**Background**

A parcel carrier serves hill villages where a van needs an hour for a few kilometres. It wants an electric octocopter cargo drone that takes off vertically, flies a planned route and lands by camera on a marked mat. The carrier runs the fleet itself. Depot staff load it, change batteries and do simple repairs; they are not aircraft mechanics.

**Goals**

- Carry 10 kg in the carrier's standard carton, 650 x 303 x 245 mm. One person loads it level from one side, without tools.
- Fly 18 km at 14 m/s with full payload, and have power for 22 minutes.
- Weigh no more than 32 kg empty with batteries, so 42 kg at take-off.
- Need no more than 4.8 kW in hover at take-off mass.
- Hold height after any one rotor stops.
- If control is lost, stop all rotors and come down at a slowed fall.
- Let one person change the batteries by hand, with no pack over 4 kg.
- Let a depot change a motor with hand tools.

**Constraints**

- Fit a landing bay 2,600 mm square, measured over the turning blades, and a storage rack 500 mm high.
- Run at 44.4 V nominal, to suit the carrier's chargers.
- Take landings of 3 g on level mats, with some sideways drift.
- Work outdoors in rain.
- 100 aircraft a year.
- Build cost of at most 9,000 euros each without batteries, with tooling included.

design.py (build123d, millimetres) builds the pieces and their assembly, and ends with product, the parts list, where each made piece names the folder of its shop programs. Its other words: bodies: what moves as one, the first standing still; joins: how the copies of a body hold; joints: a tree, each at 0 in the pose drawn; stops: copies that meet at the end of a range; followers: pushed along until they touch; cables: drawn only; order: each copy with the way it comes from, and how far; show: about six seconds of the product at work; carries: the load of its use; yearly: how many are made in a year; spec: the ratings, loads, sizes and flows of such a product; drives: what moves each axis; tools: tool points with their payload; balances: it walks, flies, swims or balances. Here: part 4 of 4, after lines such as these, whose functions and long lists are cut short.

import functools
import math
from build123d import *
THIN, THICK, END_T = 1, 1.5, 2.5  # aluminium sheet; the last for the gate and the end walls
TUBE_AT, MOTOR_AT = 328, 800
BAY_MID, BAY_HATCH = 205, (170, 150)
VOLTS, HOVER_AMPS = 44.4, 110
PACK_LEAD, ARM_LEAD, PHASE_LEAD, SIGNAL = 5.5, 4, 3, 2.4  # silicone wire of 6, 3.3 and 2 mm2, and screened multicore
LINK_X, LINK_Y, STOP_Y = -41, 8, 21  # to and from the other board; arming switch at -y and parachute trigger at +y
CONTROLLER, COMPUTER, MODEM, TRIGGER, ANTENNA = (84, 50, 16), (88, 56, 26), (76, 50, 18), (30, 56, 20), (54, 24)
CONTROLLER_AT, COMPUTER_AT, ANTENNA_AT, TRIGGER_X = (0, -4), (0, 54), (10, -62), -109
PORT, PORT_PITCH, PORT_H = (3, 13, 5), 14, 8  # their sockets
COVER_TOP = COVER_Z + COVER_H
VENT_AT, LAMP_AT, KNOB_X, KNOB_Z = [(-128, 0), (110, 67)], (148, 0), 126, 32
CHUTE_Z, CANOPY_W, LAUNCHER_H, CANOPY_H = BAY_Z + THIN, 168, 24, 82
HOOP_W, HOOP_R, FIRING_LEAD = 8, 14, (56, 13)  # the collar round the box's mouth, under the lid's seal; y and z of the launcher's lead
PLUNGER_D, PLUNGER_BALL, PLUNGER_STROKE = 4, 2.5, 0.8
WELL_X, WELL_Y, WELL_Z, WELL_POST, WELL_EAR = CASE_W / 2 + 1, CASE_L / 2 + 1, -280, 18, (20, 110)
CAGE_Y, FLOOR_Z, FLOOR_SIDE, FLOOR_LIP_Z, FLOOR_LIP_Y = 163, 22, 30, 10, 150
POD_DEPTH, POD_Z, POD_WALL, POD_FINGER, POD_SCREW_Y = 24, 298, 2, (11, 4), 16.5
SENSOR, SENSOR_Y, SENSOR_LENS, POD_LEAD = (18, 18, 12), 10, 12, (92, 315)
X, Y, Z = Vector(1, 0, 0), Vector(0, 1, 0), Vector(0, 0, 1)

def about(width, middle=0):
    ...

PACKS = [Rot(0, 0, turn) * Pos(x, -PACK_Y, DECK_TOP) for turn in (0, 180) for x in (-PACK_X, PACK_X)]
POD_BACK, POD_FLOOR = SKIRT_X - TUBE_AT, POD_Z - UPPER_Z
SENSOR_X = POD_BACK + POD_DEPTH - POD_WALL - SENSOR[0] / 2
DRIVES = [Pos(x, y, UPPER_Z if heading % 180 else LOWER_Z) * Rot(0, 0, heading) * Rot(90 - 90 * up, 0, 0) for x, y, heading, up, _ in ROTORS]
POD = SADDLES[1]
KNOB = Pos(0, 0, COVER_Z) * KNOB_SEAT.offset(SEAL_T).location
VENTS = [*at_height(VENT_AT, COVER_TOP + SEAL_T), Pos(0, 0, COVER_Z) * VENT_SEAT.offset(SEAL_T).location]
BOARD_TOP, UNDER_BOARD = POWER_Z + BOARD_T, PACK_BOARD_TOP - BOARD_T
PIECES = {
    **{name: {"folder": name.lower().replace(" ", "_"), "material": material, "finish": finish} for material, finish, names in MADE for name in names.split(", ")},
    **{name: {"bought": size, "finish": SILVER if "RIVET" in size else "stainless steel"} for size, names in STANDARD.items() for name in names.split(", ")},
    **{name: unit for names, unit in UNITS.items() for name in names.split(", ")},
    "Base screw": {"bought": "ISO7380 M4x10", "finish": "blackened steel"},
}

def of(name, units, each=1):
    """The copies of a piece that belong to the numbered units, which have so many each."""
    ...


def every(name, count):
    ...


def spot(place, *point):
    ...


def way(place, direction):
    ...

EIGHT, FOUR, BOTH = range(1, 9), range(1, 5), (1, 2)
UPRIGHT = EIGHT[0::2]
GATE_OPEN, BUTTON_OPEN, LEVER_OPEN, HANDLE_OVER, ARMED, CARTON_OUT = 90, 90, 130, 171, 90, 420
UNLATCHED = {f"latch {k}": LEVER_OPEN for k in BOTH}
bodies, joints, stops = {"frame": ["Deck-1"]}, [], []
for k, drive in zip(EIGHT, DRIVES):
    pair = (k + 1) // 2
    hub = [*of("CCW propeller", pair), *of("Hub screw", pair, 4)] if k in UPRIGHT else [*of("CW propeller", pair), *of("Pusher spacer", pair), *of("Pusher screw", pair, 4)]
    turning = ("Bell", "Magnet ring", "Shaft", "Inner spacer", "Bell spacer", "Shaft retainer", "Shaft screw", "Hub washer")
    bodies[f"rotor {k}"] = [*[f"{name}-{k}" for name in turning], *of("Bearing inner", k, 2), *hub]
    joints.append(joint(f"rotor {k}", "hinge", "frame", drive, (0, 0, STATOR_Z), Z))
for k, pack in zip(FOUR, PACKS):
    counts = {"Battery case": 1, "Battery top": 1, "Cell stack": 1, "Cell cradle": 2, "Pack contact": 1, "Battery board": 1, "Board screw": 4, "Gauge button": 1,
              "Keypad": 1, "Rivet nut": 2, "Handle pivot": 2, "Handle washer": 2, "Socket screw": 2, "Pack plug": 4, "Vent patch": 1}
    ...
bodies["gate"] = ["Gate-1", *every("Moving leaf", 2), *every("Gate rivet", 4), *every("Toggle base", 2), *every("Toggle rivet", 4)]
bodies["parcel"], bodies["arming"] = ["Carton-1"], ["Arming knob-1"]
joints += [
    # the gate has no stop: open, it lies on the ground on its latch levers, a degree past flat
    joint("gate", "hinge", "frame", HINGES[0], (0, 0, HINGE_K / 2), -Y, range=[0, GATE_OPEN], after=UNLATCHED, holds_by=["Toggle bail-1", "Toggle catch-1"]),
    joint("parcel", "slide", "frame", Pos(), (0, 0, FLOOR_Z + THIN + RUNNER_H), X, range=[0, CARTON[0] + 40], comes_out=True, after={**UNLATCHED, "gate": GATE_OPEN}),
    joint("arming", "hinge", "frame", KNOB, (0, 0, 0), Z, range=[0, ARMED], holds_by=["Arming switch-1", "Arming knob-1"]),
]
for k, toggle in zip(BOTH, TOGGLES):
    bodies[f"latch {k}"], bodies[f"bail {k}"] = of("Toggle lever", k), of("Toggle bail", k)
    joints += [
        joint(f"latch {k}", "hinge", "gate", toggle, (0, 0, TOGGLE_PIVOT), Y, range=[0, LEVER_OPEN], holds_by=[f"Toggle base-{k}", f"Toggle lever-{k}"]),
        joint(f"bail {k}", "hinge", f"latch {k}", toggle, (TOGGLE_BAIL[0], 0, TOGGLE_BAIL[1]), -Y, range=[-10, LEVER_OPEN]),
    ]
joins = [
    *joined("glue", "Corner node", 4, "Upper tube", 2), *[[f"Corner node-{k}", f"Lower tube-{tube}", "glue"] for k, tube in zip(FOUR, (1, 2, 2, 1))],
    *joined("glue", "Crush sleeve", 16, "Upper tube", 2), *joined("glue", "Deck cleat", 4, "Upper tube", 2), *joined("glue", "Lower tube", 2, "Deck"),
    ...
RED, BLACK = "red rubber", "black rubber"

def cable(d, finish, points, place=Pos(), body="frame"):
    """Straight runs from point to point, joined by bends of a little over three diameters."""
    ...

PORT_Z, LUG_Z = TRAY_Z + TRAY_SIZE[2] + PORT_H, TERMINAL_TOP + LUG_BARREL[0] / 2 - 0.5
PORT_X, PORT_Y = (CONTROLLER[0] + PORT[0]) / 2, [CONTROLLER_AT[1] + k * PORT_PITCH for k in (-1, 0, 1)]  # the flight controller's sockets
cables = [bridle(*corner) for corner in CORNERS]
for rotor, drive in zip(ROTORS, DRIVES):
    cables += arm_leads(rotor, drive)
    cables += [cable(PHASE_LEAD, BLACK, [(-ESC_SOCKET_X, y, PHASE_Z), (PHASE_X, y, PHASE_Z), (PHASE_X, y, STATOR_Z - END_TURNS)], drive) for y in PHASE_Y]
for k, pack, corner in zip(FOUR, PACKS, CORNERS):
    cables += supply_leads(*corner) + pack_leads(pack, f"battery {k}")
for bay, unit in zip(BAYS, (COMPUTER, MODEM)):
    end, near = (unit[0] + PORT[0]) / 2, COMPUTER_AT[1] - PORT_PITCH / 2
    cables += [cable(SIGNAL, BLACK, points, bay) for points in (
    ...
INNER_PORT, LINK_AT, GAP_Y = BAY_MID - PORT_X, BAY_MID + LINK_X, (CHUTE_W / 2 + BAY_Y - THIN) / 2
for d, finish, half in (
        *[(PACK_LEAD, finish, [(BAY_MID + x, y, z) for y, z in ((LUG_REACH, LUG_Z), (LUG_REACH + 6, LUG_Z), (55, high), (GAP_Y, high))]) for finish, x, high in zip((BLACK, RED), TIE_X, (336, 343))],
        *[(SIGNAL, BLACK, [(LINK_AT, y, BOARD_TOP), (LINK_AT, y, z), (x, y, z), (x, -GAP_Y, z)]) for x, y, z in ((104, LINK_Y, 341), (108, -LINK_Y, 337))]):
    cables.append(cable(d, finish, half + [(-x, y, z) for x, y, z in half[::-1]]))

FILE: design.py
(TRIGGER_OUTER, TRIGGER_INNER), TRIGGER_Y, TRIGGER_Z = about(PORT_PITCH, TRIGGER_X), (TRIGGER[1] + PORT[0]) / 2, CHUTE_Z + PORT_H
cables += [cable(SIGNAL, BLACK, points) for points in (
    # the arming switch's two poles and the status lamp: each has a loop of 200 mm or more, so that the cover can be stood beside the bay
    [spot(KNOB, -2, 0, -22), (KNOB_X - 2, 80, 384), (108, 80, 384), (108, -STOP_Y, 366), (128, -STOP_Y, 366), (128, -STOP_Y, 341), (LINK_AT, -STOP_Y, 341), (LINK_AT, -STOP_Y, BOARD_TOP)],
    [spot(KNOB, 2, 0, -22), (KNOB_X + 2, 84, 384), (104, 84, 384), (104, -60, 362), (125, -60, 362), (125, -60, 345), (125, -GAP_Y, 345),
     (-100, -GAP_Y, 345), (-100, STOP_Y, 345), (-LINK_AT, STOP_Y, 345), (-LINK_AT, STOP_Y, BOARD_TOP)],
    [(*LAMP_AT, COVER_TOP - 12), (*LAMP_AT, 399), (102, 0, 399), (102, -84, 399), (118, -84, 393), (118, PORT_Y[1], 393), (132, PORT_Y[1], 393), (148, PORT_Y[1], PORT_Z), (INNER_PORT, PORT_Y[1], PORT_Z)],
    # the trigger: its two stop contacts, its flight controller, the launcher
    [(TRIGGER_INNER, -TRIGGER_Y, TRIGGER_Z), (TRIGGER_INNER, -GAP_Y, TRIGGER_Z), (100, -GAP_Y, TRIGGER_Z), (100, STOP_Y, TRIGGER_Z), (100, STOP_Y, 345), (LINK_AT, STOP_Y, 345), (LINK_AT, STOP_Y, BOARD_TOP)],
    [(TRIGGER_OUTER, -TRIGGER_Y, TRIGGER_Z), (TRIGGER_OUTER, -45, TRIGGER_Z), (TRIGGER_OUTER, -45, 335), (-LINK_AT, -45, 335), (-LINK_AT, -STOP_Y, 335), (-LINK_AT, -STOP_Y, BOARD_TOP)],
    [(TRIGGER_OUTER, TRIGGER_Y, TRIGGER_Z), (TRIGGER_OUTER, 45, TRIGGER_Z), (TRIGGER_OUTER, 45, 332), (-130, 45, 350), (-130, 45, PORT_Z), (-130, -PORT_Y[1], PORT_Z), (-INNER_PORT, -PORT_Y[1], PORT_Z)],
    [(TRIGGER_INNER, TRIGGER_Y, TRIGGER_Z), *[(x, FIRING_LEAD[0], CHUTE_Z + FIRING_LEAD[1]) for x in (TRIGGER_INNER, -CANOPY_W / 2)]])]
for side, port in ((-1, (BAY_MID + (COMPUTER[0] + PORT[0]) / 2, COMPUTER_AT[1] + PORT_PITCH / 2)), (1, (BAY_MID + PORT_X, PORT_Y[2]))):
    y, z, riser = POD_LEAD[0] + 1.2 * side, POD_LEAD[1], BAY_MID + 76 + 3 * side
    cables.append(cable(SIGNAL, BLACK, [spot(POD, SENSOR_X + 5, side * SENSOR_Y, POD_FLOOR + POD_WALL + SENSOR[2]), (TUBE_AT + SENSOR_X - 3, y, z), (riser, y, z), (riser, y, 340), (riser, port[1], 340), (riser, port[1], PORT_Z), (*port, PORT_Z)]))


# ---------------------------------------------------------------- order of assembly


def put(names, source=None, travel=30):
    names = [names] if isinstance(names, str) else list(names)
    return {"put": names} if source is None else {"put": names, "from": list(source), "travel": travel}


def both_sides(name, count, source, travel=30):
    """The first half of the copies comes from one side, the second half from the other."""
    return [put(of(name, 1, count // 2), source, travel), put(of(name, 2, count // 2), -Vector(*source), travel)]


def group(name, *steps):
    return {"group": name, "steps": list(steps)}


def frame_steps():
    steps = [put(every("Lower tube", 2)), *both_sides("Corner node", 4, X, 540), put(every("Upper tube", 2), Y, 1200)]
    for k, out in zip(FOUR, (X, -X, -Y, Y)):
        steps += [put(of("Node bolt", k, 2), out, 40), put(of("Node nut", k, 2), -out, 10), put(of("Tube grommet", k, 2), -out, 10)]
    steps += [
        *both_sides("Crush sleeve", 16, X), put(every("Saddle", 4), Z, 40),
        group("bay", put("Bay tray-1"), put(every("Cover nut", 12) + every("Standoff", 8), -Z, 15), *both_sides("Bay grommet", 8, -Y, 10), *both_sides("Supply grommet", 4, -Y, 10), put("Signal grommet-1", X, 10)),
        put("@bay", Z, 70), *both_sides("Bay screw", 8, Y, 15), put(every("Bay seal", 2), Z, 50), *both_sides("Leg bracket", 4, -X), put(every("Deck cleat", 4), Z),
        put("Front skirt-1", X), put("Rear wall-1", -X), *both_sides("Pad bolt", 16, X, 40), put([*every("Port plug", 2), "Skirt grommet-1"], X, 10),
        group("deck", put("Deck-1"), put(of("Cover nut", (13, 14)), -Z, 10), put(every("Cable clip", 8) + every("Supply clip", 8), -Z), put(every("Clip rivet", 16), Z, 10)),
        put("@deck", Z, 80), put(every("Deck screw", 16) + every("Cleat rivet", 4), Z, 10),
        put(every("Leg", 4), -Z, 50), put(of("Leg bolt", (1, 4)), Y, 55), put(of("Leg bolt", (2, 3)), -Y, 55), put(of("Leg nut", (1, 4)), -Y, 10), put(of("Leg nut", (2, 3)), Y, 10),
        put(every("Foot", 4), -Z), *both_sides("Right brace", 2, X + Y, 50), *both_sides("Left brace", 2, X - Y, 50),
    ]
    for k, out in zip(FOUR, (X, -X, -Y, Y)):
        steps += [put(of("Brace cap", k, 2), -out, 10), put(of("Cap screw", k, 4), -out, 15)]
    return steps


def well_steps(side):
    """The two wells of one side are riveted to their back on the bench."""
    wells = [(k, PACKS[k - 1]) for k in (2 * side - 1, 2 * side)]
    inward = way(wells[0][1], Y)
    return [
        *[group(f"well {k}", put(f"Well shelf-{k}"), put(f"Well contact-{k}", -Z), put(of("Contact screw", k, 2), Z), put(of("Well cushion", k, 2), Z),
                put(f"Well side-{2 * k - 1}", way(pack, X)), put(f"Well side-{2 * k}", way(pack, -X)), put(of("Shelf rivet", k, 2), way(pack, -Y), 10),
                put(of("Foot guide", k, 3), Z, -WELL_Z)) for k, pack in wells],
        group(f"wells {side}", put(f"Well back-{side}"), *[put(f"@well {k}", way(pack, -Y)) for k, pack in wells], put(of("Back rivet", side, 4), inward, 10)),
        put(f"@wells {side}", -Z, 80),
    ]


def bay_steps():
    steps = [
        group("parachute box", put("Parachute box-1"), put("Signal grommet-2", -X, 10), put("Launcher-1", Z, 120), put("Box collar-1", Z)), put("@parachute box", Z, 120),
        {"put": ["Parachute trigger-1"], "path": [[0, 0, 12], [-50, 0, 0], [0, 0, 60]]}, put(every("Launcher screw", 4) + every("Trigger screw", 2), -Z, 15),
    ]
    for k, unit in zip(BOTH, ("Vision computer-1", "Radio modem-1")):
        steps += [
            group(f"power {k}", put(f"Power board-{k}"), put(of("Arm plug", k, 4) + of("Terminal", k, 6), Z)), put(f"@power {k}", Z, 60), put(of("Power screw", k, 4), Z, 50),
            put(of("Ring lug", k, 6), Z, 15), put(of("Terminal screw", k, 6), Z, 40), put(of("Damper", k, 4), Z),
            group(f"avionics {k}", put(f"Avionics tray-{k}"), put([f"Flight controller-{k}", f"Satellite receiver-{k}", unit], Z), put(of("Unit screw", k, 6), -Z)),
            put(f"@avionics {k}", Z, 60),
        ]
    return steps + [
        group("pod", put("Camera pod-1"), {"put": ["Landing camera-1", "Rangefinder-1"], "path": [[0, 0, 8], [-40, 0, 0]]}), put("@pod", X), put(every("Pod screw", 2), Z, 15),
        put("Canopy-1", Z, 100), put("Cover seal-1", Z, 80), put(every("Cover spacer", 14), Z, 10),
        group("cover", put("Cover-1"), put(every("Breather seal", 2), Z), put([*every("Breather", 2), "Status lamp-1"], Z), put(every("Panel nut", 2), -Z),
              put("Breather seal-3", way(VENTS[2], Z)), put("Breather-3", way(VENTS[2], Z)), put("Panel nut-3", way(VENTS[2], -Z)),
              put("Switch seal-1", way(KNOB, Z)), put(["Arming switch-1", "Arming knob-1"], way(KNOB, Z)), put("Panel nut-4", way(KNOB, -Z))),
        put("@cover", Z, 80), put(every("Cover screw", 14), Z, 15),
        group("lid", put("Parachute lid-1"), put(every("Lid seal", 4), -Z)), put("@lid", Z), put(every("Cord tape", 4), Z, 10),
    ]


def cage_steps():
    return [
        put(every("Right post", 2) + every("Left post", 2), -Z, 50), *both_sides("Post rivet", 8, X, 10),
        group("floor", put("Cargo floor-1"), put(every("Runner", 4), Z)), put("@floor", -Z, 50),
        *both_sides("Floor rivet", 8, -Y, 10), *both_sides("Tie rivet", 8, -Y, 10), put(every("Wall rivet", 4), -X, 10),
        put(every("Toggle catch", 2), X, 10), put(every("Catch rivet", 4), X, 10), put("Carton-1", X, 700),  # the carton really goes in last, through the open gate
        group("gate", put("Gate-1"), *[put([f"Fixed leaf-{k}", f"Moving leaf-{k}"], X) for k in BOTH], put(every("Gate rivet", 4), X, 10),
              *[put([f"Toggle base-{k}", f"Toggle lever-{k}", f"Toggle bail-{k}"], X) for k in BOTH], put(every("Toggle rivet", 4), -X, 10)),
        {"put": ["@gate"], "path": [[0, 0, 1.9], [30, 0, 0]]}, put(every("Sill rivet", 4), X, 10),
    ]


def drive_steps(k, drive):
    up, down, out, pair = way(drive, Z), way(drive, -Z), way(drive, X), (k + 1) // 2
    bearings = [[f"Bearing outer-{n}", f"Bearing inner-{n}"] for n in (2 * k - 1, 2 * k)]
    hub, screws = ([f"CCW propeller-{pair}"], "Hub screw") if k in UPRIGHT else ([f"Pusher spacer-{pair}", f"CW propeller-{pair}"], "Pusher screw")
    return [
        put(f"Motor mount-{k}", out, 60), put(of("Bolt sleeve", k, 2), out, 60), put(of("Mount bolt", k, 2), down, 45),
        group(f"bell {k}", put(f"Bell-{k}"), put(f"Shaft-{k}", up, 50), put(f"Magnet ring-{k}", down), put(f"Bell spacer-{k}", down, 40)),
        group(f"motor {k}", put(f"Motor base-{k}"), put(bearings[0], up, 35), put(f"Outer spacer-{k}", up), put(f"Preload washer-{k}", up), put(f"Inner spacer-{k}", up), put(bearings[1], up),
              put(f"Circlip-{k}", up), put(f"Stator-{k}", up, 35), put(f"Lamp lens-{k}", out), put(f"@bell {k}", up, 40), put(f"Shaft retainer-{k}", down), put(f"Shaft screw-{k}", down, 35),
              put(f"Speed controller-{k}", down), put(of("Controller screw", k, 2), down)),  # the phases are plugged in over the open cup, before the controller is screwed down
        put(f"@motor {k}", up), put(of("Base screw", k, 4), down, 45), put(f"Lead seal-{k}", down, 10),
        *[put(name, up) for name in hub], put(f"Hub washer-{k}", up), put(of(screws, pair, 4), up, 35),
    ]


def battery_steps(k, pack):
    def at_both_ends(name):
        return [put(f"{name}-{2 * k - 1}", way(pack, -Y)), put(f"{name}-{2 * k}", way(pack, Y))]

    return [
        group(f"cells {k}", put(f"Cell stack-{k}"), put(f"Cell cradle-{2 * k - 1}", -Z), put(f"Cell cradle-{2 * k}", Z)),
        group(f"board {k}", put(f"Battery board-{k}"), put(f"Gauge button-{k}", Z), put(of("Pack plug", k, 4), -Z)),
        group(f"top {k}", put(f"Battery top-{k}"), put([f"Keypad-{k}", f"Vent patch-{k}"], -Z), put(f"@board {k}", -Z), put(of("Board screw", k, 4), -Z)),
        group(f"pack {k}", put(f"Battery case-{k}"), put(f"Pack contact-{k}", Z, 290), put(of("Socket screw", k, 2), -Z), put(f"@cells {k}", Z, 290), *at_both_ends("Rivet nut"), put(f"@top {k}", Z),
              *at_both_ends("Handle washer"), put(f"Battery handle-{k}", Z), *at_both_ends("Handle pivot")),
        put(f"@pack {k}", Z, 290),
    ]


order = [
    *frame_steps(), *[step for side in BOTH for step in well_steps(side)],
    put(every("Well rivet", 24) + every("Ear rivet", 8), Z, 10), put(every("Rim gasket", 4) + every("Latch plate", 4), Z), put(every("Plate rivet", 12), Z, 10),
    *[put([f"Plunger body-{k}", f"Plunger ball-{k}"], Z, 10) for k in FOUR],
    *bay_steps(), *cage_steps(), *[step for k, drive in zip(EIGHT, DRIVES) for step in drive_steps(k, drive)],
    *[step for k, pack in zip(FOUR, PACKS) for step in battery_steps(k, pack)],
    # the buttons really go on with their plates, and are turned aside for the packs
    *[{**put(f"Turn button-{k}", way(pack, -Y)), "aside": {f"Plunger ball-{k}": [0, 0, -PLUNGER_STROKE]}} for k, pack in zip(FOUR, PACKS)],
    put(every("Button washer", 4), Z), put(every("Button pivot", 4), Z),
]


def spin(turns):
    return {f"rotor {k}": 360 * turns for k in EIGHT}


FULL_THRUST = 95  # N a rotor: 1.8 times the take-off weight in all

product = {
    "name": "Parcel octocopter, 10 kg",
    "yearly": 100,
    "pieces": PIECES,
    "bodies": bodies,
    "joins": joins,
    "joints": joints,
    "stops": stops,
    "followers": [*[{"joint": f"bail {k}", "between": [f"Toggle bail-{k}", f"Toggle catch-{k}", *of("Catch rivet", k, 2), "Gate-1"], "toward": -1} for k in BOTH],
                  *[{"joint": f"detent {k}", "between": [f"Plunger ball-{k}", f"Turn button-{k}"], "toward": -1} for k in FOUR]],
    "drives": [{"joint": f"rotor {k}", "by": [f"Stator-{k}", f"Magnet ring-{k}"], "rated": 1.9, "peak": 3.5, "speed": 21600, "brake": False} for k in EIGHT],
    "tools": [{"on": "Cargo floor-1", "at": [0, 0, FLOOR_Z + THIN], "payload_kg": 10}],
    "balances": True,
    # Main bus, 44.4 V, 110 A in hover, 280 A peak: four 12S packs, each through the three 30 A fuses, shunts and cut-off switches of its management board,
    #   the blind-mate contact (120 A), two 6 mm2 leads and two screw terminals (85 A, for 70 A peak); two packs feed each power board, and a screwed tie joins the boards.
    #   A pack goes in and out switched off; its button boots its monitor. Its charge switch closes once all four lie within 0.5 V; then they take back the braking current.
    #   Each reports current, charge, cell voltages and temperature through four data pins and one cable, by way of its power board, to a flight controller.
    # 12 V 3 A and 5 V 3 A: one converter of each on each power board. Two link cables each carry one board's 5 V, CAN bus and stop loop to the other.
    #   A link runs from a 7-pin to an 8-pin socket, a flight controller's cables take 9 and 10 pins, and 12 V takes 6, so none fits another's socket on the board.
    # Rotors 1 to 8, 35 A peak from the bus and 37 A in the phases: each has its own 40 A fuse and power switch, an XT60 plug, two 3.3 mm2 leads with 4 mm bullets,
    #   a cable with both CAN buses, a 60 A controller in the motor's base and three plugged phase leads.
    #   They have no brake and no encoder: the controller reads the back EMF. Its LED is the position light.
    # Flight controllers, 5 V: two cables each to their power board, one for each 5 V rail and CAN bus. Either commands all eight drives; the other stands by.
    # Satellite receivers, rangefinder and status lamp, 5 V: one cable each to a flight controller. Heading comes from the 450 mm between the two antennas, not from a compass.
    # Vision computer and radio modem, 12 V: one cable to their power board, one to their flight controller. Landing camera, 5 V: to the vision computer.
    # Stop, 12 V: from each power board a loop runs through one pole of the arming switch and one contact of the parachute trigger. Either loop holds the eight power switches on,
    #   so one broken wire stops nothing; knob or trigger opens both, which cuts the drives' supply in 0.1 s without software. The trigger then fires the launcher.
    "cables": cables,
    "order": order,
    "show": [
        {"move": {"arming": ARMED}, "seconds": 0.4},
        {"move": spin(6), "seconds": 3},
        {"move": {"arming": 0, **UNLATCHED}, "seconds": 0.5},
        {"move": {"gate": GATE_OPEN, "button 2": BUTTON_OPEN, "handle 2": 90}, "seconds": 1},
        {"move": {"parcel": CARTON_OUT, "battery 2": 200}, "seconds": 1.5},
    ],
    "carries": [{"on": every("Runner", 2), "newtons": 100}],
    "spec": {
        "grams": 32000,  # 42 kg at take-off less 10 kg of payload
        "volts": VOLTS, "watts": 4800, "run_hours": 0.37,
        "loads": [{"on": f"Hub washer-{k}", "newtons": FULL_THRUST, "way": [0, 0, 1]} for k in (4, 5)],
    },
}
